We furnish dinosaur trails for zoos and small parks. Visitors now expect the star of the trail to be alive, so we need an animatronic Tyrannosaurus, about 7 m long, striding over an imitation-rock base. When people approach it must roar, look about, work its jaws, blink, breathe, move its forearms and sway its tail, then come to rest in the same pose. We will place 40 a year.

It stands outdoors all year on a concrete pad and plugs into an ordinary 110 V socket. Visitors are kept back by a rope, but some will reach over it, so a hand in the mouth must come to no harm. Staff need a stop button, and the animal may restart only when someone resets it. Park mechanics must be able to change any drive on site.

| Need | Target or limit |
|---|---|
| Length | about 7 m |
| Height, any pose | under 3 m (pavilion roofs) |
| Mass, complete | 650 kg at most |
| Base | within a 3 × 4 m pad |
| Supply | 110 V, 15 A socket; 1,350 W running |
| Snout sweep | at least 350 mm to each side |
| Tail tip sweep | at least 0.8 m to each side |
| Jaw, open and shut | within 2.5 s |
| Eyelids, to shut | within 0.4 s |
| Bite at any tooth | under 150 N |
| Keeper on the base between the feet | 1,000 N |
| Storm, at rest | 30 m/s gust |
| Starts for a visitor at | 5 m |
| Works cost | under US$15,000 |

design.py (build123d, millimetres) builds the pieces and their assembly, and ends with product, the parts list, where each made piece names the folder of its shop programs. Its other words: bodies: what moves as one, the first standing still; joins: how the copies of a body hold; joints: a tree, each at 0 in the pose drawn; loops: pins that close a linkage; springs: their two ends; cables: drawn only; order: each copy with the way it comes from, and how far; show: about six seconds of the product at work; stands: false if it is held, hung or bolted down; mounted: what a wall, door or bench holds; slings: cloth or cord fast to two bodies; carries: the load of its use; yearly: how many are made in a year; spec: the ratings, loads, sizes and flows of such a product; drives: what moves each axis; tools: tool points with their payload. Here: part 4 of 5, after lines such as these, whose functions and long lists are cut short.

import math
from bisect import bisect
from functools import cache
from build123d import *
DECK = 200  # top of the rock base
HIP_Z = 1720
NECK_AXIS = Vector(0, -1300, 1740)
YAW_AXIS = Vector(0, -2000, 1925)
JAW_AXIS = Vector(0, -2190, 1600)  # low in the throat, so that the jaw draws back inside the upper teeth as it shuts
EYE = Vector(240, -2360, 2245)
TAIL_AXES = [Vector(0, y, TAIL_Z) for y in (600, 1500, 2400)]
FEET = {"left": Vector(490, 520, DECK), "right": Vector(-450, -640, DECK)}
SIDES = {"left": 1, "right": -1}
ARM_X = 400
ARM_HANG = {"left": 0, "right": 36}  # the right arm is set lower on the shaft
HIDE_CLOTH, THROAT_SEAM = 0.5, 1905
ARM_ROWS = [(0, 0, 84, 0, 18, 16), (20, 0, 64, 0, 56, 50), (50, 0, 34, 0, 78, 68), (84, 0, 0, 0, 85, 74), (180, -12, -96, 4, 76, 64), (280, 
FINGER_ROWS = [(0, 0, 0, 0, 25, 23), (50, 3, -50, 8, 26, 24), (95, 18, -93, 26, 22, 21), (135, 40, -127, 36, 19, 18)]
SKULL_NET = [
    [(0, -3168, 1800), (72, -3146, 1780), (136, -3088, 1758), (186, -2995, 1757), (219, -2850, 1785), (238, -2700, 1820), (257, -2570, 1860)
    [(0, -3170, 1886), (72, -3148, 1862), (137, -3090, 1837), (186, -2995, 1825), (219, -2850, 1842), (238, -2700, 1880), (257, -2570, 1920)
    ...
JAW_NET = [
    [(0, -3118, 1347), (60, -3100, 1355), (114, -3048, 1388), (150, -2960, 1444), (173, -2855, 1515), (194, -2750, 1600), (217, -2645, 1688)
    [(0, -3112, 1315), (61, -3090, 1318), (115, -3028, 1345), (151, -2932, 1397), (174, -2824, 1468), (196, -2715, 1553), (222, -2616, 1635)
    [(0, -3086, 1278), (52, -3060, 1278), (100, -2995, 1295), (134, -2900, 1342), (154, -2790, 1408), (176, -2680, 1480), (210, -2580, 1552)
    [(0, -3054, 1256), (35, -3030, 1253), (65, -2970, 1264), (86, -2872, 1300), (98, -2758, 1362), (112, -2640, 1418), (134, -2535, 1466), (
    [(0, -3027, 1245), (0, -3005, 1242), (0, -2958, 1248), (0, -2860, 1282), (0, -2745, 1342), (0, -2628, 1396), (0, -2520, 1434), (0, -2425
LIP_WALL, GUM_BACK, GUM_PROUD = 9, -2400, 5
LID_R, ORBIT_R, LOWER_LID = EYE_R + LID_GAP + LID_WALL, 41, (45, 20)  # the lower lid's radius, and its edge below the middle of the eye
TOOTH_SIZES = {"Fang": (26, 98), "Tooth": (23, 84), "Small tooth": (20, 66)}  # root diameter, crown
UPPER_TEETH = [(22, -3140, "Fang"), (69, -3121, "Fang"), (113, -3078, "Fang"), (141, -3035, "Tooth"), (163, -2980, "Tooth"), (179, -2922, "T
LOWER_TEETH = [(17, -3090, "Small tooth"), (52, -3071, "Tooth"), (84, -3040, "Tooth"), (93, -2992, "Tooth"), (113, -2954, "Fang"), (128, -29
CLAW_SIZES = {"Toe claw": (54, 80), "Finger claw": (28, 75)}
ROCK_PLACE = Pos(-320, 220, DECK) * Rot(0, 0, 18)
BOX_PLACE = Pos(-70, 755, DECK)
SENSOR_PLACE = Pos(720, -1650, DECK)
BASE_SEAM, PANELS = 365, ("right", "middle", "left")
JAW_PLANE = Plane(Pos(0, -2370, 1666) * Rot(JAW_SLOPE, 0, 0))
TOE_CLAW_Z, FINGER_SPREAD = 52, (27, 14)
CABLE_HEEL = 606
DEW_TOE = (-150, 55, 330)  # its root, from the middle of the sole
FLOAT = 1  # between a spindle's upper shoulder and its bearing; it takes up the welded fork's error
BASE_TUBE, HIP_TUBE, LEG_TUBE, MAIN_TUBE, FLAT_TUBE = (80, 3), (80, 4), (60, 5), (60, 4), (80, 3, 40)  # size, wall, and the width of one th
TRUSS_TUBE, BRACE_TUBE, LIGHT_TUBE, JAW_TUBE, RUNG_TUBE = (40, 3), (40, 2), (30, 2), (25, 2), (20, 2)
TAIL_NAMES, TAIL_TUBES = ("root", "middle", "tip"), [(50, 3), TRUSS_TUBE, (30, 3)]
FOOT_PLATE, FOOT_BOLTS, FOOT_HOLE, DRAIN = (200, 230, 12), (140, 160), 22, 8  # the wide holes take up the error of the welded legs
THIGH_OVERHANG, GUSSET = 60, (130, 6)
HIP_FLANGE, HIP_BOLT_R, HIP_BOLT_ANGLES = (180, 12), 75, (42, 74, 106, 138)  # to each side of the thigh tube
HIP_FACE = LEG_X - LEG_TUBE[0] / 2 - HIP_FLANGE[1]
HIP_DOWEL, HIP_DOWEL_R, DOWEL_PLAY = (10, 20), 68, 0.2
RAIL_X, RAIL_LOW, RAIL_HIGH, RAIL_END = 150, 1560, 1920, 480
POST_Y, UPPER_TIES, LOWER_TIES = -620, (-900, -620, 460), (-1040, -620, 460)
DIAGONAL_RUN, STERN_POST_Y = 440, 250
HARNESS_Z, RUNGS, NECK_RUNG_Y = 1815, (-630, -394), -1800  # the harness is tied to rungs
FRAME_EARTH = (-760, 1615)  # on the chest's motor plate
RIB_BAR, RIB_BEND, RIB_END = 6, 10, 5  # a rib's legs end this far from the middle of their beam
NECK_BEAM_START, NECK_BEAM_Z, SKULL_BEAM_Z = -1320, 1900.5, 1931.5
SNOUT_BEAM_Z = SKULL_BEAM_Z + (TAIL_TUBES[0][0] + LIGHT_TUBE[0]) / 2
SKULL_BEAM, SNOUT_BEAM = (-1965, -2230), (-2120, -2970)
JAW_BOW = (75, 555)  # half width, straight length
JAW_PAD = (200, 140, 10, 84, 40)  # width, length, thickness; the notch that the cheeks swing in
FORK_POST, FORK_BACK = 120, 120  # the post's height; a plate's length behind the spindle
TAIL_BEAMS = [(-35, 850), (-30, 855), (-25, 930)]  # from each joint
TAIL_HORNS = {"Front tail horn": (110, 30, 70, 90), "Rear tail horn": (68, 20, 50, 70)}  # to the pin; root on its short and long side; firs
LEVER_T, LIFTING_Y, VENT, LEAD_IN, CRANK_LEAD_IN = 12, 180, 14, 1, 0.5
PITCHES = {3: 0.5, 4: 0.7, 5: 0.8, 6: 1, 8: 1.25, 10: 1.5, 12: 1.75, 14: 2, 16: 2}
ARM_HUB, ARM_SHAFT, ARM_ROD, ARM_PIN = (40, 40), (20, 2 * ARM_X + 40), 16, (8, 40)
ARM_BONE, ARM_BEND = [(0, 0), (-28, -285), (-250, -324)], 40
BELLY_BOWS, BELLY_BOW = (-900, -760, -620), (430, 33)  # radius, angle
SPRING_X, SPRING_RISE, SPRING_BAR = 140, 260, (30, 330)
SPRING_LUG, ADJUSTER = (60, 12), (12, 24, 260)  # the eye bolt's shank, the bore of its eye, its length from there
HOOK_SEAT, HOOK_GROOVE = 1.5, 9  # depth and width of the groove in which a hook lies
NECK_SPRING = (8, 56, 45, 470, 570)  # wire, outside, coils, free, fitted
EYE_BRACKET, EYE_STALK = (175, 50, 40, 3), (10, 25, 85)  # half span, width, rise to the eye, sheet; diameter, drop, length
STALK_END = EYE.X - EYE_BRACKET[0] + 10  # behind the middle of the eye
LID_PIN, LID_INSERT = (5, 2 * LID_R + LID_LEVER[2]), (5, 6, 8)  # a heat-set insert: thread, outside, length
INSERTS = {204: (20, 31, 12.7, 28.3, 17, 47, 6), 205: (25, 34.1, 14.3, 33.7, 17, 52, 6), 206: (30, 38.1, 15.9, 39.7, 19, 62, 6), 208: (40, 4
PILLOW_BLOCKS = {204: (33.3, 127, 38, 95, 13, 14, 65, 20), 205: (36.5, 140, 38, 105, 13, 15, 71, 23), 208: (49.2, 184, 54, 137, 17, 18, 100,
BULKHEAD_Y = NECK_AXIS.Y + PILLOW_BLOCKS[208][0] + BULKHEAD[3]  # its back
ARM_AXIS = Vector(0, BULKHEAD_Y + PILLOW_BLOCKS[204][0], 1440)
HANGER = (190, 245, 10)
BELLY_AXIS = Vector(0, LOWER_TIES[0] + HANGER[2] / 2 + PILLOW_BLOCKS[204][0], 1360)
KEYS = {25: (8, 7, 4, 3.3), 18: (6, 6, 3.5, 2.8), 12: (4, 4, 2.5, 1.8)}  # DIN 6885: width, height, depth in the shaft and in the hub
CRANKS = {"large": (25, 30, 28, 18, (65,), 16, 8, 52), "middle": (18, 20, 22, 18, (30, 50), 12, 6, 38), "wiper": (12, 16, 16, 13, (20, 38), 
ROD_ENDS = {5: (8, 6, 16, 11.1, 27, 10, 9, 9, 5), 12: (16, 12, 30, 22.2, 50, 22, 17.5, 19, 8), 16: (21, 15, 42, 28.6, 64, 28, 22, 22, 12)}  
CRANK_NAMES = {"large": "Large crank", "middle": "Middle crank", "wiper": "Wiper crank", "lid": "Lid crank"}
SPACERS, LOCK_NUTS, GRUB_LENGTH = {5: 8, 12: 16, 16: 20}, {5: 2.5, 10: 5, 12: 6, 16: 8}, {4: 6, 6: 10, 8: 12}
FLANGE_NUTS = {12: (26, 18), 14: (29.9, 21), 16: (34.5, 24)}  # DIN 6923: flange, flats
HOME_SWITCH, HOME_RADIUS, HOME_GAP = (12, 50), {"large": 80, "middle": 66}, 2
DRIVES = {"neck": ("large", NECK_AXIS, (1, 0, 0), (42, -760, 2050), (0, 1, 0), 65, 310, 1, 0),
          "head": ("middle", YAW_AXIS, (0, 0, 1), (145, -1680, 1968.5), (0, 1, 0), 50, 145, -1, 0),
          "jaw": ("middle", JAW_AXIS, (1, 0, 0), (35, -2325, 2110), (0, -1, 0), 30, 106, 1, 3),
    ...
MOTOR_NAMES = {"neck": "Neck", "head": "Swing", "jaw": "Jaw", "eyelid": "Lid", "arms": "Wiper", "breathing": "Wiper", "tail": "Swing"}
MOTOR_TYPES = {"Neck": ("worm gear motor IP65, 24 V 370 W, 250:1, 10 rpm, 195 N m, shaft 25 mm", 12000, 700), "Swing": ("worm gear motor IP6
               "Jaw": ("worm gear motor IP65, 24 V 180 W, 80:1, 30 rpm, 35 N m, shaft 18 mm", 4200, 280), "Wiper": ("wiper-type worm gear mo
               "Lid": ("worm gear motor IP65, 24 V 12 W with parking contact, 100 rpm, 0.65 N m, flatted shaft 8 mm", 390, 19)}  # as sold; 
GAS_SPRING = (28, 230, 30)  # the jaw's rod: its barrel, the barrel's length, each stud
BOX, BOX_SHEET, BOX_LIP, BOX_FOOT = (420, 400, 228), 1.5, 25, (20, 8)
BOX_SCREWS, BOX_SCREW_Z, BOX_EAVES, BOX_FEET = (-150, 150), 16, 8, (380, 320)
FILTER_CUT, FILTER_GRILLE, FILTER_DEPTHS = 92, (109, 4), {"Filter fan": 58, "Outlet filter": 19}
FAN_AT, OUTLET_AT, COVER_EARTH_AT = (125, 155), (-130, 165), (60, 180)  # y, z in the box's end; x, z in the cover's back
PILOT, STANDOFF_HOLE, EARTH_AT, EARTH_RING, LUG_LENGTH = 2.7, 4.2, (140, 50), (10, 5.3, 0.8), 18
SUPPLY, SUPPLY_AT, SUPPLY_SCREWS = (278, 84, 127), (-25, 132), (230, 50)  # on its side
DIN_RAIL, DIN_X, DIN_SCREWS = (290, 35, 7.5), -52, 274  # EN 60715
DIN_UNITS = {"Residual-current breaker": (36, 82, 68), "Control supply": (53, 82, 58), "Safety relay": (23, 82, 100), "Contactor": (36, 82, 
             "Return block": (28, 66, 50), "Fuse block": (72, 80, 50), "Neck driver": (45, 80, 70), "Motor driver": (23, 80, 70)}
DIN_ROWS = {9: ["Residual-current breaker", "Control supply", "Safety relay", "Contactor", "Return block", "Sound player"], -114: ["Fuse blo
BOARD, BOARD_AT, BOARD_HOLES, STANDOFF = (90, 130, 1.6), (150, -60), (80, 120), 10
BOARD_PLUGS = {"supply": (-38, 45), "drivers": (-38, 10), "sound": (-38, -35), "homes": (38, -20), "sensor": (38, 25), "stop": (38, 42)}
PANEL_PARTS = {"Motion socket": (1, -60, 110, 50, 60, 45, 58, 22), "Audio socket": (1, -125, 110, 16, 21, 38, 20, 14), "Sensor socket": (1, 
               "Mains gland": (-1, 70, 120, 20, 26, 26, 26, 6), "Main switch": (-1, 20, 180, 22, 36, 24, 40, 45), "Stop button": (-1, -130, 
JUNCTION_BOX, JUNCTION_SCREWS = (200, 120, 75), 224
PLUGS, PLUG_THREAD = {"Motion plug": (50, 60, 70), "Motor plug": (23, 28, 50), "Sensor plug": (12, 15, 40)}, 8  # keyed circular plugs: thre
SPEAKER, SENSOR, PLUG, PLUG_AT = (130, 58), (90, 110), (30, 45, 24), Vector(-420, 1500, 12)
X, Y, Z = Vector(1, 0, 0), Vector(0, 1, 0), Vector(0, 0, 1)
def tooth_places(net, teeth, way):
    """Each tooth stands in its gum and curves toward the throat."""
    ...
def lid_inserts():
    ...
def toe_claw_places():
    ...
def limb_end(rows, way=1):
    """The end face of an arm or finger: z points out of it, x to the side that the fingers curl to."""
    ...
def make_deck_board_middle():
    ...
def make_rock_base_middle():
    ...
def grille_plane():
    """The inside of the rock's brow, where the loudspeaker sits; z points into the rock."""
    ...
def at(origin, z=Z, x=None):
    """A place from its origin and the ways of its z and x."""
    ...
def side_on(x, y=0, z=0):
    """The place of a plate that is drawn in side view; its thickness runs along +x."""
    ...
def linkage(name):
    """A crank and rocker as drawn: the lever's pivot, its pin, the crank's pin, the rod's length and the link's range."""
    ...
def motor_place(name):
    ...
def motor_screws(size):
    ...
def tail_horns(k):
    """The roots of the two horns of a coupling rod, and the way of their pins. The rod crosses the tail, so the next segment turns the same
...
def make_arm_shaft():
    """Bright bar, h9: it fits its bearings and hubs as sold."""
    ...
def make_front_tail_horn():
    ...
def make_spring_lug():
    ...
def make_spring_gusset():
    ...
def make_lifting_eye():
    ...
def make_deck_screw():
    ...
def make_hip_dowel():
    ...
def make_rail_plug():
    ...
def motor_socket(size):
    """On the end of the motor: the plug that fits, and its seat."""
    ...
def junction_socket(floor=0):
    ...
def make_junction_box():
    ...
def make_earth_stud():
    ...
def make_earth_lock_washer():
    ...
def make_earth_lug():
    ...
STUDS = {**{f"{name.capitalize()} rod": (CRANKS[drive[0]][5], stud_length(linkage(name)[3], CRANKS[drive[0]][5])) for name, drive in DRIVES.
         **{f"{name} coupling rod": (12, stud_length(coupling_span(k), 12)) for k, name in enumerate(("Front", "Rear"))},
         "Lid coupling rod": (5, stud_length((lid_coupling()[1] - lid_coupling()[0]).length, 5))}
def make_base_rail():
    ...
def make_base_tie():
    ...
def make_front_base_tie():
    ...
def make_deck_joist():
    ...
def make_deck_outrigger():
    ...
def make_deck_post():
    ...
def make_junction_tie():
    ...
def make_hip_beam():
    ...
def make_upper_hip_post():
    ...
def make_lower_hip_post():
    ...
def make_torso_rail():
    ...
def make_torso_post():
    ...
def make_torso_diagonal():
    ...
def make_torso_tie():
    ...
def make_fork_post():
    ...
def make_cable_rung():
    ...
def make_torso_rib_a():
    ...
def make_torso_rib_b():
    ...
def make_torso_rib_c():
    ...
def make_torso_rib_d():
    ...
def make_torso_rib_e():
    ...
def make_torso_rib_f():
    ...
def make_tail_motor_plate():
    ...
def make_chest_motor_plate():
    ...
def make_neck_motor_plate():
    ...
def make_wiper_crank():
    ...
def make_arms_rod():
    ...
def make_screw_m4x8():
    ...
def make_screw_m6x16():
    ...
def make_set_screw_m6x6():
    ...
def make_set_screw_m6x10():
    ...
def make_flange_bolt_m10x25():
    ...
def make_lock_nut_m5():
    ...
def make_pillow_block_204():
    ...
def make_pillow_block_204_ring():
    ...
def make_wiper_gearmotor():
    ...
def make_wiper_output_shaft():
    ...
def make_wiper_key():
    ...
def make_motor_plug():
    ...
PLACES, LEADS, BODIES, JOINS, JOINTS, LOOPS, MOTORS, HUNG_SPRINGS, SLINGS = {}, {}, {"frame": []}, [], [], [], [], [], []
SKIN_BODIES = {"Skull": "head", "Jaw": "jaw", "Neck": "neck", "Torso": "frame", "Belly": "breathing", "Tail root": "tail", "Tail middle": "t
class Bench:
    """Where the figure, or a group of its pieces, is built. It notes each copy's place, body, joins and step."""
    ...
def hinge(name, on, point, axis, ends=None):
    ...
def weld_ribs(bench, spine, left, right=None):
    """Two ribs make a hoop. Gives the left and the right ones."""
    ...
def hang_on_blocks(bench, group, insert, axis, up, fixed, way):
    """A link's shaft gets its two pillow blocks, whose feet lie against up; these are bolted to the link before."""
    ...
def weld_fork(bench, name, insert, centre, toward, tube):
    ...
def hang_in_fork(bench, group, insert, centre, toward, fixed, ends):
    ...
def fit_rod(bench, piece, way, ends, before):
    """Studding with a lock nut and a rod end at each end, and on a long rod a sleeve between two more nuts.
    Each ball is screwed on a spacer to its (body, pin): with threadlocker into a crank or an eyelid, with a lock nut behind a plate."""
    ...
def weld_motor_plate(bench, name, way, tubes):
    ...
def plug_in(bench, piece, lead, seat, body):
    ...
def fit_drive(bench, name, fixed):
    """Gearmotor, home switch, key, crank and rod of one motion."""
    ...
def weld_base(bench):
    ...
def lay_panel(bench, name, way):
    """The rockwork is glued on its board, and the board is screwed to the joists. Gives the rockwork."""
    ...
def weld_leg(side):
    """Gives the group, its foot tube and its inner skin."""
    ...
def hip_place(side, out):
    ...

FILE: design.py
def weld_torso(bench):
    """Gives the left and the right ribs."""
    half, low, top = TRUSS_TUBE[0] / 2, RAIL_LOW + TRUSS_TUBE[0] / 2, RAIL_HIGH + TRUSS_TUBE[0] / 2
    beam = bench.put("Hip beam", at((HIP_FLANGE[1] - HIP_FACE, 0, HIP_Z), X, Z))
    rails, uprights = {}, []
    for side, way in SIDES.items():
        x = way * RAIL_X
        flange = bench.put("Hip flange", hip_place(side, -HIP_FLANGE[1]), X * way, weld=beam)
        for p in hip_dowels():
            bench.put("Hip dowel", hip_place(side, -HIP_DOWEL[1] / 2) * Pos(p), X * way, 20, press=flange)
        posts = [bench.put(piece, at((x, 0, z), Z, Y), Y, weld=beam) for piece, z in (("Upper hip post", HIP_Z + HIP_TUBE[0] / 2), ("Lower hip post", low))]
        rails[side] = [bench.put("Torso rail", at((x, BULKHEAD_Y, z), Y, Z), X * way, weld=post) for z, post in zip((RAIL_HIGH, RAIL_LOW), posts)]
        run = Vector(0, -DIAGONAL_RUN, TRUSS_GAP)
        uprights.append([bench.put("Torso post", Pos(x, y, low), X * way, weld=rails[side]) for y in (POST_Y, STERN_POST_Y)]
                        + [bench.put("Torso diagonal", at((x, y - 90, low), run, X.cross(run)), X * way, weld=rails[side]) for y in (POST_Y, 0)])
    chest_posts, stern_posts, _, diagonals = zip(*uprights)
    upper, lower = ([bench.put("Torso tie", at((half - RAIL_X, y, z), X, Z), way, weld=[rails[side][k] for side in SIDES]) for y in places]
                    for k, (z, way, places) in enumerate(((RAIL_HIGH, Z, UPPER_TIES), (RAIL_LOW, -Z, LOWER_TIES))))
    bench.put("Junction tie", at((half - RAIL_X, 0, RAIL_HIGH), X, Z), Z, weld=[rails[side][0] for side in SIDES])
    bench.put("Bulkhead", at((0, BULKHEAD_Y, 0), -Y, X), -Y, weld=rails["left"] + rails["right"])
    bench.put("Belly hanger", at((0, LOWER_TIES[0] + HANGER[2] / 2, 0), -Y, X), -Z, weld=lower[0])
    stern = bench.put("Torso post", Pos(0, UPPER_TIES[-1], low), Y, weld=[upper[-1], lower[-1]])
    post = bench.put("Fork post", Pos(TAIL_AXES[0] + Vector(0, MAIN_TUBE[0] / 2 - FORK_BACK, -FORK_POST / 2)), Y, weld=stern)
    weld_fork(bench, "tail", 206, TAIL_AXES[0], Y, post)
    weld_horn(bench, 0, 0, post)
    weld_motor_plate(bench, "Tail motor plate", -Y, [stern, *stern_posts])
    weld_motor_plate(bench, "Chest motor plate", Z, lower[:2])
    weld_motor_plate(bench, "Neck motor plate", Z, upper[:2])
    for y, ends in zip(RUNGS, (chest_posts, diagonals)):
        bench.put("Cable rung", at((half - RAIL_X, y, HARNESS_Z - 4 - RUNG_TUBE[0] / 2), X, Z), -Y, weld=ends)
    for side, way in SIDES.items():
        lug = bench.put("Spring lug", at((way * SPRING_X, POST_Y + SPRING_LUG[1] / 2, top), -Y, X), Z, weld=rails[side][0])
        bench.put("Spring gusset", side_on(way * (SPRING_X + 22) - GUSSET[1] / 2, POST_Y + SPRING_LUG[1] / 2, top), Z, weld=[rails[side][0], lug])
        bench.put("Lifting eye", side_on(way * RAIL_X - 6, LIFTING_Y, top), Z, weld=rails[side][0])
    return weld_ribs(bench, "Torso", rails["left"], rails["right"])


def weld_horn(bench, k, end, tube):
    """The long side of its root points away from the rod."""
    *roots, way = tail_horns(k)
    out, face = X if end == 0 else -X, roots[end]
    bench.put(list(TAIL_HORNS)[k], at(face if way == Z else face + Z * LEVER_T, -Z, out), out, weld=tube)


def fit_earth(bench, outside, thickness):
    """A screw through bare metal, with a serrated washer, a lug and a nut on the far side."""
    bench.screw("Earth stud", [outside], travel=20)
    for k, piece in enumerate(("Earth lock washer", "Earth lug", "Lock nut M5")):
        bench.screw(piece, [outside * Rot(180, 0, 0) * Pos(0, 0, thickness + k * EARTH_RING[2])], travel=20)


def weld_lever(bench, piece, name, others):
    pivot, pin, *_ = linkage(name)
    way = Vector(DRIVES[name][2])
    bench.put(piece, at(pivot - way * LEVER_T, way, pin - pivot), way, 450, weld=others)


def weld_cheeks(bench, piece, name, shaft_copy):
    face, axis = DRIVES[name][3][0], DRIVES[name][1]
    return [bench.put(piece, side_on(x, axis.Y, axis.Z), X * way, 200, weld=shaft_copy) for x, way in ((face - LEVER_T, 1), (-face, -1))]


def hook_spring(bench, piece, start, end, way):
    run = end[1] - start[1]
    name = bench.put(piece, at(start[1], run, run.cross(X)), way, 60, start[0])
    HUNG_SPRINGS.append({"copy": name, "from": [start[0], list(start[1])], "to": [end[0], list(end[1])]})


def build_neck(bench):
    neck, centre = Bench("neck frame", "neck"), Vector(0, YAW_AXIS.Y, SKULL_BEAM_Z)
    cheeks = weld_cheeks(neck, "Neck cheek", "neck", neck.put("Neck shaft", at(NECK_AXIS, X)))
    bar = NECK_AXIS + Z * SPRING_RISE
    neck.put("Spring bar", at(bar - X * SPRING_BAR[1] / 2, X), X, 250, weld=cheeks)
    beam = neck.put("Neck beam", at((0, NECK_BEAM_START, NECK_BEAM_Z), -Y, Z), -Y, 250, weld=cheeks)
    post = neck.put("Fork post", Pos(centre + Vector(0, FORK_BACK - MAIN_TUBE[0] / 2, -FORK_POST / 2)), -Y, weld=beam)
    weld_fork(neck, "head", 206, centre, -Y, post)
    weld_motor_plate(neck, "Head motor plate", Z, beam)
    neck.put("Cable rung", at((-TUBES["Cable rung"][1] / 2, NECK_RUNG_Y, NECK_BEAM_Z + (MAIN_TUBE[0] + RUNG_TUBE[0]) / 2), X, Z), Z, weld=beam)
    ribs = weld_ribs(neck, "Neck", beam)
    hang_on_blocks(bench, neck, 208, NECK_AXIS, -Y, "frame", -Y)
    fit_drive(bench, "neck", "frame")
    wire, *_, fitted = NECK_SPRING
    for way in (1, -1):
        front = bar + Vector(way * SPRING_X, HOOK_SEAT - (SPRING_BAR[0] + wire) / 2, 0)
        back = front + Y * fitted
        adjuster = Bench(f"adjuster {way}", "frame")
        adjuster.put("Spring adjuster", at(back + Y * (ADJUSTER[1] - wire) / 2, Y, Z))
        adjuster.screw("Lock nut M12", [at((back.X, POST_Y - SPRING_LUG[1] / 2 - LOCK_NUTS[12], back.Z), Y)], travel=180)
        bench.take(adjuster, -Y, 180)
        bench.screw("Flange nut M12", [at((back.X, POST_Y + SPRING_LUG[1] / 2, back.Z), Y)], travel=160)  # run out to the bolt's end, it lets the spring be hooked on slack
        hook_spring(bench, "Neck spring", ("frame", back), ("neck", front), X * way)
    return ribs


def fit_eye(bench, way, body, lever):
    place, eye = at((way * EYE.X, EYE.Y, EYE.Z), Y * way, X * way), Bench(f"eye {way}", "head")
    root = place * side_on(EYE_BRACKET[0] - EYE.X, EYE_STALK[1])
    stalk = eye.put("Eye stalk", place * side_on(EYE_STALK[2] - STALK_END, EYE_STALK[1]))
    eye.screw("Lock nut M10", [root], travel=90)
    ball = eye.put("Eye", place, X * way, 60, glue=stalk)
    lid = eye.put("Eyelid", at(place.position, Y, lever), lever.normalized(), 60, body)
    for seat in lid_inserts():
        eye.put("Lid insert", at(place.position, Y, lever) * seat, Y, 20, body, press=lid)
    eye.put("Lid pin", at(place.position - Y * LID_R, Y), Y, 90, glue=ball)
    bench.take(eye, X * way, 40)
    bench.screw("Lock nut M10", [root * at((0, 0, -EYE_BRACKET[3]), -Z)], "head", 15)  # the two nuts set the eye in its orbit


def build_head(bench):
    head, centre = Bench("skull frame", "head"), Vector(0, YAW_AXIS.Y, SKULL_BEAM_Z)
    beam = head.put("Skull beam", at((0, SKULL_BEAM[0], SKULL_BEAM_Z), -Y, Z))
    spindle = head.put("Large spindle", Pos(centre - Z * FLOAT / 2), Z, weld=beam)
    weld_lever(head, "Head lever", "head", [spindle, beam])
    pad = Pos(JAW_AXIS + Z * PILLOW_BLOCKS[205][0])
    head.put("Jaw bearing pad", pad, -Z, weld=head.put("Jaw post", pad * Pos(0, 0, JAW_PAD[2]), -Z, weld=beam))
    snout = head.put("Snout beam", at((0, SNOUT_BEAM[0], SNOUT_BEAM_Z), -Y, Z), Z, weld=beam)
    upright = weld_motor_plate(head, "Jaw motor plate", Z, snout)
    weld_motor_plate(head, "Lid motor plate", Z, upright)
    head.put("Eye bracket", Pos(0, EYE.Y, EYE.Z - EYE_BRACKET[2] - EYE_BRACKET[3]), Z, weld=upright)
    ribs = weld_ribs(head, "Snout", snout)
    hang_in_fork(bench, head, 206, centre, -Y, "neck", linkage("head")[4])
    fit_drive(bench, "head", "neck")
    (pivot, pin, *_, ends), (left, right, other, other_ends) = linkage("eyelid"), lid_coupling()
    for way, body, hub, tip, swing in ((1, "eyelid", pivot, pin, ends), (-1, "right eyelid", other, right, other_ends)):
        fit_eye(bench, way, body, tip - hub)
        hinge(body, "head", hub, Y, swing)
    fit_drive(bench, "eyelid", "head")
    fit_rod(bench, "Lid coupling rod", Y, [("eyelid", left), ("right eyelid", right)], None)
    return ribs


def build_jaw(bench):
    jaw = Bench("jaw frame", "jaw")
    cheeks = weld_cheeks(jaw, "Jaw cheek", "jaw", jaw.put("Jaw shaft", at(JAW_AXIS, X)))
    cross = jaw.put("Jaw cross tube", JAW_PLANE.location * side_on(-TUBES["Jaw cross tube"][1] / 2), X, weld=cheeks)
    bow = jaw.put("Jaw bow", JAW_PLANE.location * Pos(JAW_BOW[0], -JAW_TUBE[0] / 2) * Rot(0, 0, 180), -JAW_PLANE.y_dir, weld=cross)
    hang_on_blocks(bench, jaw, 205, JAW_AXIS, -Z, "head", -Z)
    fit_drive(bench, "jaw", "head")
    return bow


def build_tail(bench):
    """Gives the ribs of each segment."""
    bodies, ribs = ["frame", "tail", "tail middle", "tail tip"], []
    for k, (name, axis) in enumerate(zip(TAIL_NAMES, TAIL_AXES)):
        segment = Bench(f"tail {name} frame", bodies[k + 1])
        beam = segment.put(f"Tail {name} beam", at(axis + Y * TAIL_BEAMS[k][0], Y, Z))
        spindle = segment.put(("Large spindle", "Middle spindle", "Small spindle")[k], Pos(axis - Z * FLOAT / 2), Z, weld=beam)
        if k == 0:
            weld_lever(segment, "Tail lever", "tail", [spindle, beam])
            weld_horn(segment, 1, 0, beam)
        else:
            weld_horn(segment, k - 1, 1, beam)
        if k < 2:
            weld_fork(segment, bodies[k + 2], 204, TAIL_AXES[k + 1], Y, beam)
        ribs.append(weld_ribs(segment, f"Tail {name}", beam))
        hang_in_fork(bench, segment, 204 if k else 206, axis, Y, bodies[k], tail_range(k))
    fit_drive(bench, "tail", "frame")
    for k, name in enumerate(("Front", "Rear")):
        front, back = coupling_pins(k)
        fit_rod(bench, f"{name} coupling rod", tail_horns(k)[2], [(bodies[k], front), (bodies[k + 2], back)], [(back - front) * 1.6])
    return ribs


def build_chest(bench):
    """The arms' shaft and the breathing panel; gives the panel's bows."""
    arms, belly = Bench("arm shaft", "arms"), Bench("breathing panel", "breathing")
    weld_lever(arms, "Arm lever", "arms", arms.put("Arm shaft", side_on(*(ARM_AXIS - X * ARM_SHAFT[1] / 2))))
    hang_on_blocks(bench, arms, 204, ARM_AXIS, Y, "frame", [Y * 60, -Z * 500])
    fit_drive(bench, "arms", "frame")
    keel = belly.put("Belly keel", side_on(-LEVER_T / 2, BELLY_AXIS.Y, BELLY_AXIS.Z), X, weld=belly.put("Belly shaft", at(BELLY_AXIS, X)))
    radius, angle = BELLY_BOW
    bows = [belly.put("Belly bow", at((0, y, belly_floor(y) + RIB_BAR / 2 + radius), Y, Z) * Rot(0, 0, angle / 2) * Pos(-radius, -BENT["Belly bow"][2][0][0]), -Z, weld=keel) for y in BELLY_BOWS]
    hang_on_blocks(bench, belly, 204, BELLY_AXIS, Y, "frame", -Z)
    fit_drive(bench, "breathing", "frame")
    return bows


def glue_halves(bench, name, ribs):
    body = SKIN_BODIES[name]
    left = bench.put(f"{name} skin left", Pos(), X, 600, body, glue=ribs[0])
    return [left, bench.put(f"{name} skin right", Pos(), -X, 600, body, glue=[left, *ribs[1]])]


def glue_hides(bench):
    """Last of all the fabric goes over the joints; the two pieces round a joint are sewn together."""
    def lay(piece, way, skins, sides=SIDES, **joins):
        under = [f"{skin}-1" for name in skins for skin in (f"{name} skin", *(f"{name} skin {side}" for side in sides)) if skin in PLACES]
        SLINGS.append([bench.put(piece, Pos(), way, 500, SKIN_BODIES[skins[0]], glue=under, **joins), *(SKIN_BODIES[name] for name in skins)])
        return f"{piece}-1"

    for skins in (("Neck", "Torso"), ("Tail root", "Torso"), ("Tail middle", "Tail root"), ("Tail tip", "Tail middle")):
        lay(f"{skins[0]} hide right", -X, skins, ["right"], sew=lay(f"{skins[0]} hide left", X, skins, ["left"]))
    lay("Nape hide", Z, ("Neck", "Skull"), sew=lay("Throat hide", -Z, ("Neck", "Jaw")))
    lay("Belly hide", -Z, ("Belly", "Torso"))


def glue_finger(bench, place, body, skins):
    finger = bench.put("Finger", place, -Plane(place).z_dir, 20, body, glue=skins)
    tip = place * limb_end(FINGER_ROWS, -1)
    bench.put("Finger claw", tip, Plane(tip).z_dir, 30, body, glue=finger)


def fit_arm(bench, side):
    way, arm = SIDES[side], Bench(side + " arm", "arms")
    shoulder = Pos(ARM_AXIS + X * way * ARM_X) * Rot(ARM_HANG[side], 0, 0)
    down = Vector(0, *ARM_BONE[1]).normalized()
    back = X.cross(down)
    seat = shoulder * at(-X * way * ARM_HUB[1] / 2, X * way, back)
    hub = arm.put("Arm hub", seat)
    rod = arm.put("Arm rod", shoulder * at(down * ARM_HUB[0] / 2, X, -back), X, weld=hub)
    inner = arm.put(f"{side.title()} arm inner skin", shoulder, -X * way, glue=rod)
    bench.take(arm, X * way)
    bench.put("Arm pin", seat * at(*HOLES["Arm hub"][1][:2]), Plane(seat).x_dir, 45, "arms", press=[hub, "Arm shaft-1"])
    outer = bench.put(f"{side.title()} arm outer skin", shoulder, X * way, 150, "arms", glue=[rod, inner])
    wrist = shoulder * limb_end(ARM_ROWS) * at((0, 0, 0), -Z, Y)
    for spread in (1, -1):
        glue_finger(bench, wrist * Pos(spread * FINGER_SPREAD[0], 0) * Rot(0, 0, -spread * FINGER_SPREAD[1]), "arms", outer if spread == way else inner)


def dress_head(bench, ribs, bow):
    gums = []
    for name, body, bones, piece, net, teeth, up in (("Jaw", "jaw", [[bow], [bow]], "Lower gum", JAW_NET, LOWER_TEETH, 1), ("Skull", "head", ribs, "Upper gum", SKULL_NET, UPPER_TEETH, -1)):
        denture = Bench(piece.lower(), body)
        gums.append(denture.put(piece, Pos()))
        if up > 0:
            denture.put("Tongue", Pos(), Z, glue=gums[-1])
        for kind, place in tooth_places(net, teeth, up):
            denture.put(kind, place, Plane(place).z_dir, 60, glue=gums[-1])
        left = bench.put(f"{name} skin left", Pos(), X, 600, body, glue=[*bones[0], gums[-1]])
        bench.take(denture, -X, 600)
        if up < 0:
            SLINGS.append([bench.put("Gullet", at((0, GUM_BACK + HIDE_CLOTH, 0), -Y, X), -X, 600, body, glue=gums), "head", "jaw"])
        right = bench.put(f"{name} skin right", Pos(), -X, 600, body, glue=[left, *bones[1], gums[-1]])
    bench.put("Crown hatch", Pos(), Z, 150, "head", snap=[left, right], glue=[left, right])
    for side, way in SIDES.items():
        SLINGS.append([bench.put(f"Mouth web {side}", Pos(), X * way, 150, "head", glue=[gums[1], f"Skull skin {side}-1", f"Jaw skin {side}-1"]), "head", "jaw"])


def din_places():
    """The units on each rail, from one end."""
    places = []
    for y, names in DIN_ROWS.items():
        x = DIN_X - DIN_SCREWS / 2 + 5
        for name in names:
            places.append((name, Vector(x + DIN_UNITS[name][0] / 2, y, BOX_SHEET + DIN_RAIL[2])))
            x += DIN_UNITS[name][0] + 1
    return places


def build_control_box(floor):
    box = Bench("control box", "frame")
    tray = box.put("Control tray", TRAY)
    for x, y in grid(*BOARD_HOLES, *BOARD_AT):
        box.put("Standoff", TRAY * Pos(x, y), -Z, 20, press=tray)
    box.put("Power supply", TRAY * Pos(*SUPPLY_AT, BOX_SHEET), Z, 250)
    box.screw("Screw M4x6", [TRAY * at((x, y, 0), -Z) for x, y in grid(*SUPPLY_SCREWS, *SUPPLY_AT)])
    fit_earth(box, TRAY * at((*EARTH_AT, 0), -Z, X), BOX_SHEET)
    rails = {y: box.put("DIN rail", TRAY * Pos(DIN_X, y, BOX_SHEET), Z, 250) for y in DIN_ROWS}
    box.screw("Tapping screw", [TRAY * Pos(DIN_X + way * DIN_SCREWS / 2, y, BOX_SHEET + 1) for y in DIN_ROWS for way in (1, -1)])
    for name, point in din_places():
        box.put(name, TRAY * Pos(point), Z, 250, snap=rails[point.Y])
    box.put("Sequencer board", TRAY * Pos(*BOARD_AT, STANDOFF), Z, 250)
    box.screw("Screw M3x6", [TRAY * Pos(x, y, STANDOFF + BOARD[2]) for x, y in grid(*BOARD_HOLES, *BOARD_AT)])
    for name, (end, y, z, *_) in PANEL_PARTS.items():
        box.screw(name, [TRAY * at((end * BOX[0] / 2, y, z), X * end)], travel=60)
        box.screw(name + " back", [TRAY * at((end * (BOX[0] / 2 - BOX_SHEET), y, z), -X * end)], travel=60)
    for x, y in grid(*BOX_FEET):
        box.put("Rubber foot", TRAY * Pos(x, y), -Z, 20, glue=tray, rests=floor)
    box.put("Filter fan", TRAY * side_on(BOX[0] / 2, *FAN_AT), X, 70, snap=tray)
    for end in (1, -1):
        box.put("End seal", TRAY * Pos(end * (BOX[0] - BOX_SHEET) / 2, 0), Z, 240, glue=tray)
    lid = Bench("box cover", "frame")
    cover = lid.put("Control cover", TRAY * at((0, 0, BOX[2] + BOX_SHEET), -Z, Y))
    lid.put("Outlet filter", TRAY * at((OUTLET_AT[0], BOX[1] / 2, OUTLET_AT[1]), Y, -X), Y, 30, snap=cover)
    fit_earth(lid, TRAY * at((COVER_EARTH_AT[0], BOX[1] / 2, COVER_EARTH_AT[1]), Y, X), BOX_SHEET)
    box.take(lid, Z, 260)
    for way in (1, -1):
        box.screw("Tapping screw", [TRAY * at((x, way * BOX[1] / 2, BOX_SCREW_Z), Y * way) for x in BOX_SCREWS])
    return box


def build_body():
    """All that the legs carry is built, run and skinned on a trestle. Gives the group and the torso's skins."""
    body = Bench("body", "frame")
    torso_ribs = weld_torso(body)
    top = RAIL_HIGH + TRUSS_TUBE[0] / 2
    body.put("Junction box", Pos(0, 0, top), Z, 90)
    chest_plate = MOTOR_PLATES["Chest motor plate"][1]
    fit_earth(body, at((motor_place("arms").position.X, *FRAME_EARTH), -X, Z), chest_plate)
    body.screw("Screw M4x8", [Pos(way * JUNCTION_SCREWS / 2, 0, top + 4) for way in (1, -1)], travel=20)
    bows = build_chest(body)
    neck_ribs = build_neck(body)
    skull_ribs = build_head(body)
    bow = build_jaw(body)
    tail_ribs = build_tail(body)
    plug_in(body, "Motion plug", "junction box", junction_socket(top), "frame")
    glue_halves(body, "Tail tip", tail_ribs[2])
    for name, ribs in (("Tail middle", tail_ribs[1]), ("Tail root", tail_ribs[0]), ("Neck", neck_ribs), ("Torso", torso_ribs)):
        halves = glue_halves(body, name, ribs)
        for hatch, way, seat in {"Neck": [("Neck", Z, halves)], "Torso": [("Torso", -X, halves[1]), ("Chest", X, halves[0]), ("Back", Z, halves), ("Rump", Z, halves)]}.get(name, [(name, -X, halves[1])]):
            body.put(f"{hatch} hatch", Pos(), way, 150, SKIN_BODIES[name], glue=seat, **{"snap" if way == Z else "press": seat})
    body.put("Belly skin", Pos(), -Z, 200, "breathing", glue=bows)
    for side in SIDES:
        fit_arm(body, side)
    dress_head(body, skull_ribs, bow)
    glue_hides(body)
    return body, dict(zip(SIDES, halves))


def build_figure():
    site, animal, bones, inner = Bench("figure", "frame"), Bench("animal", "frame"), {}, {}
    weld_base(site)
    floor = lay_panel(site, "middle", Z)
    body, flanks = build_body()
    animal.take(body)
    for side, way in SIDES.items():
        leg, bones[side], inner[side] = weld_leg(side)
        animal.take(leg, X * way)
        animal.screw("Screw M12x25", [hip_place(side, HIP_FLANGE[1]) * Pos(p) for p in hip_bolts()])
    site.take(animal, Z, 400)
    for side, way in SIDES.items():
        for x, y in grid(*FOOT_BOLTS):
            bolt = leg_tubes(side)[0][0] + Vector(way * x, y)
            site.screw("Flange bolt M16x45", [Pos(bolt)], before=[X * way * 400])
            site.screw("Flange nut M16", [at(bolt - Z * 2 * FOOT_PLATE[2], -Z)], travel=25)
    panels = {side: lay_panel(site, side, X * way) for side, way in SIDES.items()}
    for side, way in SIDES.items():
        outer = site.put(f"{side.title()} leg outer skin", Pos(), X * way, 500, glue=[bones[side], inner[side], flanks[side]])
        toes = site.put("Toes", Pos(FEET[side]), -Y, 40, glue=[outer, inner[side]])
        for place in toe_claw_places():
            site.put("Toe claw", Pos(FEET[side]) * place, Plane(place).z_dir, 25, glue=toes)
        glue_finger(site, Pos(FEET[side] + Vector(way * DEW_TOE[0], *DEW_TOE[1:])) * Rot(0, 0, way * 150), "frame", inner[side])
    site.take(build_control_box(floor), Z)
    rock = Bench("speaker rock", "frame")
    rock.put("Loudspeaker", ROCK_PLACE * grille_plane().location, [Plane(ROCK_PLACE).y_dir * 60, -Z * 600], glue=rock.put("Speaker rock", ROCK_PLACE, glue=floor))
    site.take(rock, Z)
    site.put("Infrared sensor", SENSOR_PLACE, Z, rests=panels["left"])
    site.put("Mains plug", Pos(PLUG_AT), Z)
    return site.steps


TRAY = BOX_PLACE * Pos(0, 0, BOX_FOOT[1])
ORDER = build_figure()


# ================================================================ the parts list
HIDE, MOUTH, IVORY, PRIMER = "#8f7f68 rubber", "#a8434c rubber", "#d2bd9a paint", "#7a2e22 paint"


def made(names, material, finish):
    return {name: {"folder": name.lower().replace(" ", "_"), "material": material, "finish": finish} for name in names}


def unit(name, material, finish, grams, *threads):
    return {"bought": name, "material": material, "finish": finish, "grams": grams, **({"threads": list(threads)} if threads else {})}


def thread(male, diameter, start, end, pitch=None):
    return {"male": male, "d": diameter, "pitch": pitch or PITCHES[diameter], "from": list(start), "to": list(end)}


def plug_thread(name, seat=None):
    """In a plug, or on the socket at that seat."""
    size, place = PLUGS[name][0], seat or Pos()
    return thread(seat is not None, size, place.position, (place * Pos(0, 0, PLUG_THREAD)).position, 1.5 if size > 30 else 1)


def bearing_units():
    pieces = {}
    for insert, (housing, ring) in {204: (580, 70), 205: (715, 86), 208: (1650, 270)}.items():
        name = f"pillow block P{insert} with sealed insert ball bearing, bore {INSERTS[insert][0]}"
        pieces[f"Pillow block {insert}"] = name, insert, housing, ring
    for insert, (housing, ring) in {204: (400, 70), 206: (790, 140)}.items():
        pieces[f"Flange unit {insert}"] = f"two-bolt flange housing FL{insert} with sealed insert ball bearing, bore {INSERTS[insert][0]}", insert, housing, ring
    for piece, (name, insert, housing, ring) in pieces.items():
        bore, length, short, rim, _, _, grub = INSERTS[insert]
        z = length - short - grub + 1
        yield piece, unit(name, "cast iron", "#2f5f9a paint", housing)
        yield piece + " ring", unit(name, "bearing steel 100Cr6", "steel", ring, thread(False, grub, (rim / 2, 0, z), (bore / 2, 0, z)))


def gearmotors():
    for drive, (size, *_) in DRIVES.items():
        piece = MOTOR_NAMES[drive]
        name, case, output = MOTOR_TYPES[piece]
        screw, pattern = motor_screws(size)
        yield f"{piece} gearmotor", unit(name, "aluminium A380", "#8f9499 paint", case, plug_thread(*motor_socket(size)), *[thread(False, screw, (x, y, 0), (x, y, -6 if size == "lid" else -2 * screw)) for x, y in pattern])
        yield f"{piece} output shaft", unit(name, "steel C45", "steel", output)
        if size != "lid":
            (width, height, *_), length = KEYS[CRANKS[size][0]], CRANKS[size][1] - 2
            yield f"{size.capitalize()} key", unit(f"parallel key {width} x {height} x {length}, DIN 6885 B", "steel C45", "steel", round(width * height * length * 0.00785, 1))


def rod_ends():
    for size, (rating, body, ball) in {5: (5.3, 15, 3), 12: (19, 95, 22), 16: (28.5, 185, 45)}.items():
        name, (length, depth) = f"rod end SI{size} to ISO 12240-4, female M{size}, {rating} kN", ROD_ENDS[size][4:6]
        yield f"Rod end M{size}", unit(name, "steel C45", "zinc steel", body, thread(False, size, (length, 0, 0), (length - depth, 0, 0)))
        yield f"Rod end M{size} ball", unit(name, "bearing steel 100Cr6", "steel", ball)


def panel_units():
    names = {"Motion socket": "sealed circular socket with jam nut and keyed plug, 24 poles: 2 x 46 A, 7 x 23 A, 15 x 13 A", "Audio socket": "sealed circular socket GX16 with its plug, 2 poles",
             "Sensor socket": "sealed circular socket GX16 with its plug, 3 poles", "Mains gland": "cable gland M20 x 1.5, for 6 to 12 mm",
             "Main switch": "lit red main switch, 2 poles, 250 V 20 A", "Stop button": "latching emergency stop button, 22 mm, 2 NC contacts, 10 A", "Reset button": "push button, 22 mm, 1 NO contact, IP65"}
    for piece, (*_, size, _, _, _, inside) in PANEL_PARTS.items():
        pitch = 1.5 if size in (20, 50) else 1
        yield piece, unit(names[piece], "PA6", "#c0281e plastic" if piece in ("Main switch", "Stop button") else "black plastic", 30, thread(True, size, (0, 0, 0), (0, 0, -inside), pitch))
        yield piece + " back", unit(names[piece], "PA6", "black plastic", inside, thread(False, size, (0, 0, 0), (0, 0, inside), pitch))


STRONG_PIECES = [f"{side.title()} {bone} tube" for side in SIDES for bone in ("foot", "shin", "thigh")] + [f"Tail {name} beam" for name in TAIL_NAMES] + ["Sole plate", "Torso post", "Jaw bow", "Jaw cross tube", "Tail lever", "Belly bow", *TAIL_HORNS, *RIBS]
PIECES = {
    **made([name for name in PLACES if " skin" in name or "hatch" in name] + ["Toes", "Finger"], "foam", HIDE),
    **made([name for name in PLACES if " hide" in name], "fabric", HIDE),
    **made(["Upper gum", "Lower gum", "Tongue"], "foam", MOUTH),
    **made(["Gullet"], "fabric", MOUTH),
    **made(["Mouth web left", "Mouth web right"], "rubber", MOUTH),
    **made(TOOTH_SIZES, "foam", "#dba578 rubber"),  # soft, since a hand can reach them
    **made(CLAW_SIZES, "resin", IVORY),
    **made(["Eye"], "resin", "#8a4a1c paint"),
    **made(["Eyelid"], "PA12", "#4f463c paint"),
    **made(["Rock base left", "Rock base middle", "Rock base right"], "foam", "#3b4452 rubber"),
    **made(["Speaker rock"], "foam", "#6e4a38 rubber"),
    **made([f"Deck board {name}" for name in PANELS], "plywood", "#3b4452 paint"),
    **made([name for name in (*TUBES, *SLEEVES, *BENT, *MOTOR_PLATES, *PLATES, "Arm hub", "Eye bracket") if name not in STRONG_PIECES], "mild steel S235", PRIMER),
    **made([*STRONG_PIECES, *SHAFTS, "Arm shaft", "Spring bar"], "structural steel S355", PRIMER),
    **made(CRANK_NAMES.values(), "steel C45", "zinc steel"),
    **made([f"Spacer M{size}" for size in SPACERS] + ["Coupling spacer"], "alloy steel 42CrMo4", "zinc steel"),
    **made(["Lid pin"], "stainless steel 304", "stainless steel"),
    **made(["Neck spring"], "spring steel", "zinc steel"),
    **made(["Control tray", "Control cover"], "steel DC01", "#7d7e7b paint"),
    **made(["Sequencer board"], "FR4", "#1f6b3a plastic"),
    **{name: {"bought": f"{standard} {name.split()[-1]}"} for name in PLACES for kind, standard in (("Screw M", "ISO4762"), ("Set screw M", "ISO4026"), ("Lock nut M", "ISO4035")) if name.startswith(kind)},
    **{name: {"bought": f"ROD M{size}x{length}"} for name, (size, length) in STUDS.items() if name != "Jaw rod"},
    "Jaw rod": unit("gas traction spring, barrel 28, stroke 80, 900 N, with M12 studs", "stainless steel 304", "stainless steel", 650,
                    *[thread(True, 12, (0, 0, z), (0, 0, z - GAS_SPRING[2])) for z in (0, GAS_SPRING[2] - STUDS["Jaw rod"][1])]),
    **{f"Flange bolt M{size}x{length}": unit(f"serrated hex flange bolt M{size} x {length}, class 8.8, zinc plated, DIN 6921", "bolt steel 23MnB4", "zinc steel", grams, thread(True, size, (0, 0, -3.5), (0, 0, -length)))
       for size, length, grams in ((10, 25, 30), (14, 45, 88), (16, 45, 122))},
    **dict(bearing_units()), **dict(gearmotors()), **dict(rod_ends()), **dict(panel_units()),
    **{f"Flange nut M{size}": unit(f"serrated flange nut M{size}, class 8, zinc plated, DIN 6923", "bolt steel 23MnB4", "zinc steel", grams, thread(False, size, (0, 0, 0), (0, 0, size)))
       for size, grams in zip(FLANGE_NUTS, (22, 32, 48))},
    "Spring adjuster": unit("eye bolt M12 x 230, zinc plated", "mild steel S235", "zinc steel", 310, thread(True, ADJUSTER[0], (0, 0, 35), (0, 0, ADJUSTER[2]))),
    "Earth stud": {"bought": "ISO4762 M5x12"},
    "Earth lock washer": unit("serrated lock washer M5, DIN 6798", "spring steel", "zinc steel", 0.4),
    "Earth lug": unit("earth lug, crimped ring terminal M5 for 2.5 mm2", "copper", "tin", 1),
    "Eye stalk": {"bought": f"ROD M{EYE_STALK[0]}x{EYE_STALK[2]}"},
    "Arm pin": unit(f"slotted spring pin ISO 8752 {ARM_PIN[0]} x {ARM_PIN[1]}, heavy duty", "spring steel", "blackened steel", 9.5),
    "Filter fan": unit("snap-in filter fan 24 V 2.4 W, 25 m3/h, IP54, for a cut-out of 92 x 92", "ABS", "#b9bcbe plastic", 200),
    "Outlet filter": unit("snap-in outlet filter, IP54, for a cut-out of 92 x 92", "ABS", "#b9bcbe plastic", 60),
    "End seal": unit("self-adhesive edge seal with an EPDM sponge bulb, 840 long", "rubber EPDM", "black rubber", 40),
    "Tapping screw": {"bought": "TAPPING 3.5x9.5"},
    "Deck screw": {"bought": "TAPPING 4.8x19"},
    "Hip dowel": unit(f"slotted spring pin ISO 8752 {HIP_DOWEL[0]} x {HIP_DOWEL[1]}, heavy duty", "spring steel", "blackened steel", 7.5),

    "Rail plug": unit("ribbed end plug for tube 80 x 40 x 3", "LDPE", "black plastic", 22),
    "Standoff": {"bought": f"STANDOFF M3x{STANDOFF}"},
    "Lid insert": {"bought": f"INSERT M{LID_INSERT[0]}x{LID_INSERT[2]}"},
    "Rubber foot": {"bought": f"FOOT {BOX_FOOT[0]}x{BOX_FOOT[1]}"},
    "Home switch": unit("inductive proximity sensor M12 with plug socket, 24 V, NPN, 4 mm, IP67", "brass C360", "nickel", 30, thread(True, 12, (0, 0, 0), (0, 0, HOME_SWITCH[1]), 1)),
    "Switch nut": {"bought": "ISO4035 M12x1"},
    "Junction box": unit("junction box IP65, 200 x 120 x 75, with 24 terminals, a socket of 24 poles and clamping membrane entries", "ABS", "#b9bcbe plastic", 650, plug_thread("Motion plug", junction_socket())),
    "Motion plug": unit("keyed circular plug IP67, 24 poles: 2 x 46 A, 7 x 23 A, 15 x 13 A", "PA6", "black plastic", 160, plug_thread("Motion plug")),
    "Motor plug": unit("keyed circular power plug M23, IP67, 28 A", "PA6", "black plastic", 45, plug_thread("Motor plug")),
    "Sensor plug": unit("keyed circular plug M12, IP67, 4 poles, 4 A", "PA6", "black plastic", 10, plug_thread("Sensor plug")),
    "Power supply": unit("enclosed power supply, 110 to 230 V in, 24 V 1500 W out", "aluminium 5052-H32", "aluminium", 3000, *[thread(False, 4, (x, y, 0), (x, y, 6)) for x, y in grid(*SUPPLY_SCREWS)]),
    "DIN rail": unit(f"DIN rail 35 x 7.5, {DIN_RAIL[0]} long", "steel DC01", "zinc steel", 100),
    "Residual-current breaker": unit("residual-current breaker with overload trip, 2 poles, 15 A, 30 mA, for DIN rail", "PA6", "#e4e4e0 plastic", 200),
    "Contactor": unit("contactor 63 A at 24 V DC, coil 24 V, for DIN rail", "PA6", "#e4e4e0 plastic", 250),
    "Control supply": unit("power supply for DIN rail, 110 to 230 V in, 24 V 60 W out, short-circuit proof", "PC", "#e4e4e0 plastic", 190),
    "Safety relay": unit("emergency stop relay with monitored manual reset, 24 V, 2 channels, 2 NO contacts, for DIN rail", "PA6", "#e0b820 plastic", 160),
    "Fuse block": unit("fuse block 100 A for 8 blade fuses, feed 16 mm2, for DIN rail", "PA6", "black plastic", 170),
    "Return block": unit("distribution block 80 A, 1 x 16 mm2 to 8 x 6 mm2, for DIN rail", "PA6", "#3a6ea8 plastic", 80),
    "Neck driver": unit("PWM motor driver 24 V 30 A with start ramp, current limit and braking, for DIN rail", "PA6", "#3a6ea8 plastic", 190),
    "Motor driver": unit("PWM motor driver 24 V 12 A with start ramp, current limit and braking, for DIN rail", "PA6", "#3a6ea8 plastic", 100),
    "Sound player": unit("sound player with amplifier, 24 V 30 W, for DIN rail", "ABS", "black plastic", 160),
    "Mains plug": unit("earthed mains plug 125 V 15 A, moulded on its cord", "PVC", "black plastic", 45),
    "Loudspeaker": unit("weatherproof loudspeaker 130 mm, 8 ohm 30 W", "steel DC01", "black plastic", 750),
    "Infrared sensor": unit("passive infrared sensor on a foot, 24 V, 90 degrees, 6 m, IP65", "ABS", "#30363f plastic", 300)}
for name in MOTOR_PLATES.keys() & HOLES.keys():
    PIECES[name]["threads"] = [thread(False, size, mouth, (*mouth[:2], 0), 1) for mouth, _, size, _, kind in HOLES[name] if kind == "fine tap"]


def cable(diameter, *route, finish="black rubber"):
    """Straight runs with round corners. A body's name after a corner makes that corner the slack over its joint."""
    corners, bodies = [], []
    for item in route:
        if isinstance(item, str):
            bodies[-1] = item
        else:
            corners.append(Vector(item))
            bodies.append(bodies[-1] if bodies else "frame")
    through = []
    for k, (a, b) in enumerate(zip(corners, corners[1:])):
        way, last = (b - a).normalized(), k == len(corners) - 2
        bend = min((b - a).length * (0.9 if k == 0 or last else 0.48), 40 + 2 * diameter)
        through += [[bodies[k], list(point), list(way)] for point in (a + way * bend * (k > 0), b - way * bend * (not last))]
    return {"d": diameter, "finish": finish, "through": through}


def in_box(x, y, z):
    return (TRAY * Pos(x, y, z)).position


def socket_lead(name, out, rise=0):
    """Two points that lead away from a panel part, outside (out > 0) or inside the box."""
    end, y, z, _, _, outside, _, inside = PANEL_PARTS[name]
    face = BOX[0] / 2 + (outside if out > 0 else -BOX_SHEET - inside)
    return [in_box(end * (face + step), y, z + rise) for step in (0, out)]


def box_wiring():
    units = din_places()

    def riser(x, y, z, height):
        return [in_box(x, y, z), in_box(x, y, height)]

    def terminal(unit, side, height, shift=0):
        name, p = (unit, dict(units)[unit]) if unit in DIN_UNITS else unit
        return riser(p.X + shift, p.Y + 28 * side, p.Z + 0.65 * DIN_UNITS[name][2], height)

    def supply(end, y, z, height):
        """Mains goes in at one end, 24 V comes out at the other."""
        x, y = SUPPLY_AT[0] + end * SUPPLY[0] / 2, SUPPLY_AT[1] + y
        return [in_box(x, y, z), *riser(x + end * 30, y, z, height)]

    def board(name, height, shift=0):
        x, y = BOARD_PLUGS[name]
        return riser(BOARD_AT[0] + x, BOARD_AT[1] + y + shift, STANDOFF + BOARD[2], height)

    def wire(diameter, colour, start, end):
        return cable(diameter, *start, *end[::-1], finish=colour + " plastic")

    def earth(height):
        return riser(EARTH_AT[0] + LUG_LENGTH, EARTH_AT[1], BOX_SHEET + 2 * EARTH_RING[2], height)

    cover_lug = [in_box(COVER_EARTH_AT[0] + LUG_LENGTH, y, COVER_EARTH_AT[1]) for y in (BOX[1] / 2 - BOX_SHEET - 2 * EARTH_RING[2], 50)]
    fan = [in_box(BOX[0] / 2 - FILTER_DEPTHS["Filter fan"] - out, FAN_AT[0], FAN_AT[1] + 40) for out in (0, 60)]
    wires = [wire(3, "green", [*socket_lead("Mains gland", -22), in_box(-130, 80, 104)], earth(104)), wire(3, "green", cover_lug, earth(180)),
             wire(4, "green", socket_lead("Motion socket", -45, -22), earth(88)), wire(3, "green", supply(-1, 20, 60, 140), earth(140)),
             wire(7, "grey", terminal("Residual-current breaker", -1, 125), [*socket_lead("Main switch", -55, -9), in_box(-108, -40, 130)]),
             wire(7, "grey", [*socket_lead("Main switch", -45, 9), in_box(-118, 122, 189)], supply(-1, -10, 60, 189)), wire(6, "grey", socket_lead("Main switch", -30), terminal("Control supply", 1, 120, -8)),
             wire(8, "red", supply(1, -30, 60, 150), terminal("Contactor", 1, 150)), wire(8, "red", terminal("Contactor", -1, 100), terminal("Fuse block", 1, 100)),
             wire(8, "black", supply(1, -10, 60, 165), terminal("Return block", 1, 165)), wire(3, "black", terminal("Control supply", -1, 90, 22), terminal("Return block", 1, 125, -9)),
             wire(5, "yellow", socket_lead("Stop button", -75), terminal("Safety relay", -1, 175, -6)), wire(4, "blue", socket_lead("Reset button", -60), terminal("Safety relay", -1, 150, 4)),
             wire(4, "yellow", terminal("Safety relay", 1, 110), terminal("Contactor", 1, 110, 12)), wire(4, "yellow", terminal("Safety relay", 1, 135, 7), board("stop", 145)),
             wire(4, "grey", board("sensor", 40), [*socket_lead("Sensor socket", -45), in_box(150, -35, 40)]), wire(5, "grey", board("homes", 55), [*socket_lead("Motion socket", -40, -14), in_box(146, -80, 55)]),
             wire(4, "grey", board("sound", 72), terminal("Sound player", -1, 72, 18)), wire(4, "black", terminal("Sound player", -1, 110), socket_lead("Audio socket", -40))]
    for k, load in enumerate((fan, board("supply", 118), terminal("Sound player", 1, 124), terminal("Safety relay", 1, 130, -7))):  # the control rail, two cores each
        wires.append(wire(4, "grey", terminal("Control supply", -1, 140 - 6 * k, 14 - 8 * k), load))
    for k, driver in enumerate(units[-len(DRIVES):]):
        size = 3.6 if k else 5.5
        wires += [wire(size, "red", terminal("Fuse block", -1, 85 + 5 * k, 27 - 9 * k), terminal(driver, -1, 85 + 5 * k, -5)),
                  wire(size, "black", terminal("Return block", -1, 84, 4 * k - 12), terminal(driver, 1, 84, -8)),
                  wire(3, "blue", terminal(driver, -1, 150 - 4 * k, 5), board("drivers", 150 - 4 * k, 7.5 - 2.5 * k))]
        wires += [wire(size, colour, terminal(driver, 1, 170 - 8 * k - shift, shift) + [in_box(100, -60, 170 - 8 * k - shift)] * (k < 5), socket_lead("Motion socket", -40, 22 - 4 * k - shift)) for colour, shift in (("brown", 0), ("white", 6))]
    return wires


def lead(name, out=45):
    """Two points that lead into a plug."""
    return [(LEADS[name] * Pos(0, 0, z)).position for z in (out, 0)]


def from_junction(x, row):
    """Out of the junction box, whose entries lie in two rows, and down to the rungs."""
    z = RAIL_HIGH + 40 + 30 * row
    return [(x, -JUNCTION_BOX[1] / 2, z), (x, -130 - 20 * row, z), (x, -300, HARNESS_Z)]


def to_head(diameter, lane, *end):
    """From the junction box along the spine, with slack over the neck's shaft and beside the head's spindle."""
    x, beam = 12 * lane, 12 * lane - 88
    return cable(diameter, *from_junction(x, lane % 2), (x, -960, HARNESS_Z), (beam, -1150, 1885), (beam, -1290, 1770), "neck", (beam, -1430, 1890), (beam, -1640, 1926), (beam, -1880, 1926), (beam - 90, -2000, 1930), "head", (beam + 20, -2120, 1990), *end)


LYING = DECK + 4
CABLES = [
    cable(9, PLUG_AT, PLUG_AT - Y * 300, (-400, 1060, 275), *socket_lead("Mains gland", 70)[::-1], in_box(-166, 70, 120), in_box(-166, 37, 95), in_box(-166, 37, 53.2)),
    cable(20, *socket_lead("Motion socket", 55), (320, CABLE_HEEL, DECK + 11), (485, CABLE_HEEL, DECK + 11), (485, CABLE_HEEL, 618), (500, 245, 880), (530, 60, 1080), (490, 62, 1625), (250, 62, 1625), (-100, 210, 1640), (-100, 210, 1978), *lead("junction box", 80)),
    cable(7, *socket_lead("Audio socket", 35), (185, 560, LYING), (330, 430, LYING), (200, 350, LYING), *[(ROCK_PLACE * Pos(p)).position for p in ((260, 40, 5), (10, 40, 5), (-10, 5, 465))], (ROCK_PLACE * grille_plane().offset(SPEAKER[1]).location).position),
    cable(7, *socket_lead("Sensor socket", 50), (320, 740, LYING), (700, 730, LYING), (790, 330, LYING), (775, 75, LYING), (600, 60, LYING), (600, -1450, LYING), *[(SENSOR_PLACE * Pos(0, y, 4)).position for y in (100, SENSOR[0] / 2)]),
    cable(12, *from_junction(-56, 1)[:2], (-60, -250, 2113), lead("neck")[1]),
    cable(5, *from_junction(-80, 0)[:2], (-108, -400, 1870), (-108, -750, 1870), *lead("neck home", 30)),
    cable(8, *from_junction(-38, 0), (-38, -430, HARNESS_Z), (-59, -510, 1950), *lead("breathing", 58)),
    cable(8, *from_junction(-16, 1), (-16, -1070, HARNESS_Z), (-59, -1070, 1950), *lead("arms", 58)),
    cable(8, *from_junction(66, 1), (66, -960, HARNESS_Z), (88, -1150, 1885), (88, -1270, 1770), "neck", *lead("head")),
    cable(5, *from_junction(48, 0), (48, -960, HARNESS_Z), (66, -1150, 1885), (66, -1290, 1770), "neck", (58, -1430, 1850), (66, -1560, 1820), *lead("head home")),
    to_head(5, 0, (-115, -2230, 2020), *lead("jaw home")),
    to_head(8, 1, (-55, -2660, 2000), *lead("jaw", 65)),
    to_head(5, 2, (-125, -2260, 2160), (-135, -2325, 2215), *lead("eyelid", 35)),
    cable(8, *from_junction(84, 0)[:2], (30, -130, 1886), lead("tail")[1]),
    cable(5, (-60, JUNCTION_BOX[1] / 2, 1995), (-60, 330, 1995), *lead("tail home", 70)),
    cable(4, *from_junction(36, 1), (36, -700, HARNESS_Z), (36, FRAME_EARTH[0], FRAME_EARTH[1] + LUG_LENGTH), (-20.4, FRAME_EARTH[0], FRAME_EARTH[1] + LUG_LENGTH), finish="green plastic"),  # the frame's earth
    *box_wiring()]

if __name__ == "__main__":
    assembly = Compound(children=[
        *[place * part for part in [make_base_rail()] for place in PLACES["Base rail"]],  # Base rail
        *[place * part for part in [make_front_base_tie()] for place in PLACES["Front base tie"]],  # Front base tie
        *[place * part for part in [make_base_tie()] for place in PLACES["Base tie"]],  # Base tie
        *[place * part for part in [make_anchor_lug()] for place in PLACES["Anchor lug"]],  # Anchor lug
        *[place * part for part in [make_foot_plate()] for place in PLACES["Foot plate"]],  # Foot plate
        *[place * part for part in [make_deck_post()] for place in PLACES["Deck post"]],  # Deck post
        *[place * part for part in [make_deck_joist()] for place in PLACES["Deck joist"]],  # Deck joist
        *[place * part for part in [make_deck_outrigger()] for place in PLACES["Deck outrigger"]],  # Deck outrigger
        *[place * part for part in [make_rail_plug()] for place in PLACES["Rail plug"]],  # Rail plug
        *[place * part for part in [make_deck_board_middle()] for place in PLACES["Deck board middle"]],  # Deck board middle
        *[place * part for part in [make_rock_base_middle()] for place in PLACES["Rock base middle"]],  # Rock base middle
        *[place * part for part in [make_deck_screw()] for place in PLACES["Deck screw"]],  # Deck screw
        *[place * part for part in [make_hip_beam()] for place in PLACES["Hip beam"]],  # Hip beam
        *[place * part for part in [make_hip_flange()] for place in PLACES["Hip flange"]],  # Hip flange
        *[place * part for part in [make_hip_dowel()] for place in PLACES["Hip dowel"]],  # Hip dowel
        *[place * part for part in [make_upper_hip_post()] for place in PLACES["Upper hip post"]],  # Upper hip post
        *[place * part for part in [make_lower_hip_post()] for place in PLACES["Lower hip post"]],  # Lower hip post
        *[place * part for part in [make_torso_rail()] for place in PLACES["Torso rail"]],  # Torso rail
        *[place * part for part in [make_torso_post()] for place in PLACES["Torso post"]],  # Torso post
        *[place * part for part in [make_torso_diagonal()] for place in PLACES["Torso diagonal"]],  # Torso diagonal
        *[place * part for part in [make_torso_tie()] for place in PLACES["Torso tie"]],  # Torso tie
        *[place * part for part in [make_junction_tie()] for place in PLACES["Junction tie"]],  # Junction tie
        *[place * part for part in [make_bulkhead()] for place in PLACES["Bulkhead"]],  # Bulkhead
        *[place * part for part in [make_belly_hanger()] for place in PLACES["Belly hanger"]],  # Belly hanger
        *[place * part for part in [make_fork_post()] for place in PLACES["Fork post"]],  # Fork post
        *[place * part for part in [make_large_fork_plate()] for place in PLACES["Large fork plate"]],  # Large fork plate
        *[place * part for part in [make_front_tail_horn()] for place in PLACES["Front tail horn"]],  # Front tail horn
        *[place * part for part in [make_tail_motor_plate()] for place in PLACES["Tail motor plate"]],  # Tail motor plate
        *[place * part for part in [make_chest_motor_plate()] for place in PLACES["Chest motor plate"]],  # Chest motor plate
        *[place * part for part in [make_neck_motor_plate()] for place in PLACES["Neck motor plate"]],  # Neck motor plate
        *[place * part for part in [make_cable_rung()] for place in PLACES["Cable rung"]],  # Cable rung
        *[place * part for part in [make_spring_lug()] for place in PLACES["Spring lug"]],  # Spring lug
        *[place * part for part in [make_spring_gusset()] for place in PLACES["Spring gusset"]],  # Spring gusset
        *[place * part for part in [make_lifting_eye()] for place in PLACES["Lifting eye"]],  # Lifting eye
        *[place * part for part in [make_torso_rib_a()] for place in PLACES["Torso rib A"]],  # Torso rib A
        *[place * part for part in [make_torso_rib_b()] for place in PLACES["Torso rib B"]],  # Torso rib B
        *[place * part for part in [make_torso_rib_c()] for place in PLACES["Torso rib C"]],  # Torso rib C
        *[place * part for part in [make_torso_rib_d()] for place in PLACES["Torso rib D"]],  # Torso rib D
        *[place * part for part in [make_torso_rib_e()] for place in PLACES["Torso rib E"]],  # Torso rib E
        *[place * part for part in [make_torso_rib_f()] for place in PLACES["Torso rib F"]],  # Torso rib F
        *[place * part for part in [make_junction_box()] for place in PLACES["Junction box"]],  # Junction box
        *[place * part for part in [make_earth_stud()] for place in PLACES["Earth stud"]],  # Earth stud
        *[place * part for part in [make_earth_lock_washer()] for place in PLACES["Earth lock washer"]],  # Earth lock washer
        *[place * part for part in [make_earth_lug()] for place in PLACES["Earth lug"]],  # Earth lug
        *[place * part for part in [make_lock_nut_m5()] for place in PLACES["Lock nut M5"]],  # Lock nut M5
        *[place * part for part in [make_screw_m4x8()] for place in PLACES["Screw M4x8"]],  # Screw M4x8
        *[place * part for part in [make_arm_shaft()] for place in PLACES["Arm shaft"]],  # Arm shaft
        *[place * part for part in [make_arm_lever()] for place in PLACES["Arm lever"]],  # Arm lever
        *[place * part for part in [make_pillow_block_204()] for place in PLACES["Pillow block 204"]],  # Pillow block 204
        *[place * part for part in [make_pillow_block_204_ring()] for place in PLACES["Pillow block 204 ring"]],  # Pillow block 204 ring
        *[place * part for part in [make_set_screw_m6x6()] for place in PLACES["Set screw M6x6"]],  # Set screw M6x6
        *[place * part for part in [make_flange_bolt_m10x25()] for place in PLACES["Flange bolt M10x25"]],  # Flange bolt M10x25
        *[place * part for part in [make_wiper_gearmotor()] for place in PLACES["Wiper gearmotor"]],  # Wiper gearmotor
        *[place * part for part in [make_wiper_output_shaft()] for place in PLACES["Wiper output shaft"]],  # Wiper output shaft
        *[place * part for part in [make_screw_m6x16()] for place in PLACES["Screw M6x16"]],  # Screw M6x16
        *[place * part for part in [make_motor_plug()] for place in PLACES["Motor plug"]],  # Motor plug
        *[place * part for part in [make_wiper_key()] for place in PLACES["Wiper key"]],  # Wiper key
        *[place * part for part in [make_wiper_crank()] for place in PLACES["Wiper crank"]],  # Wiper crank
        *[place * part for part in [make_set_screw_m6x10()] for place in PLACES["Set screw M6x10"]],  # Set screw M6x10
        *[place * part for part in [make_arms_rod()] for place in PLACES["Arms rod"]],  # Arms rod
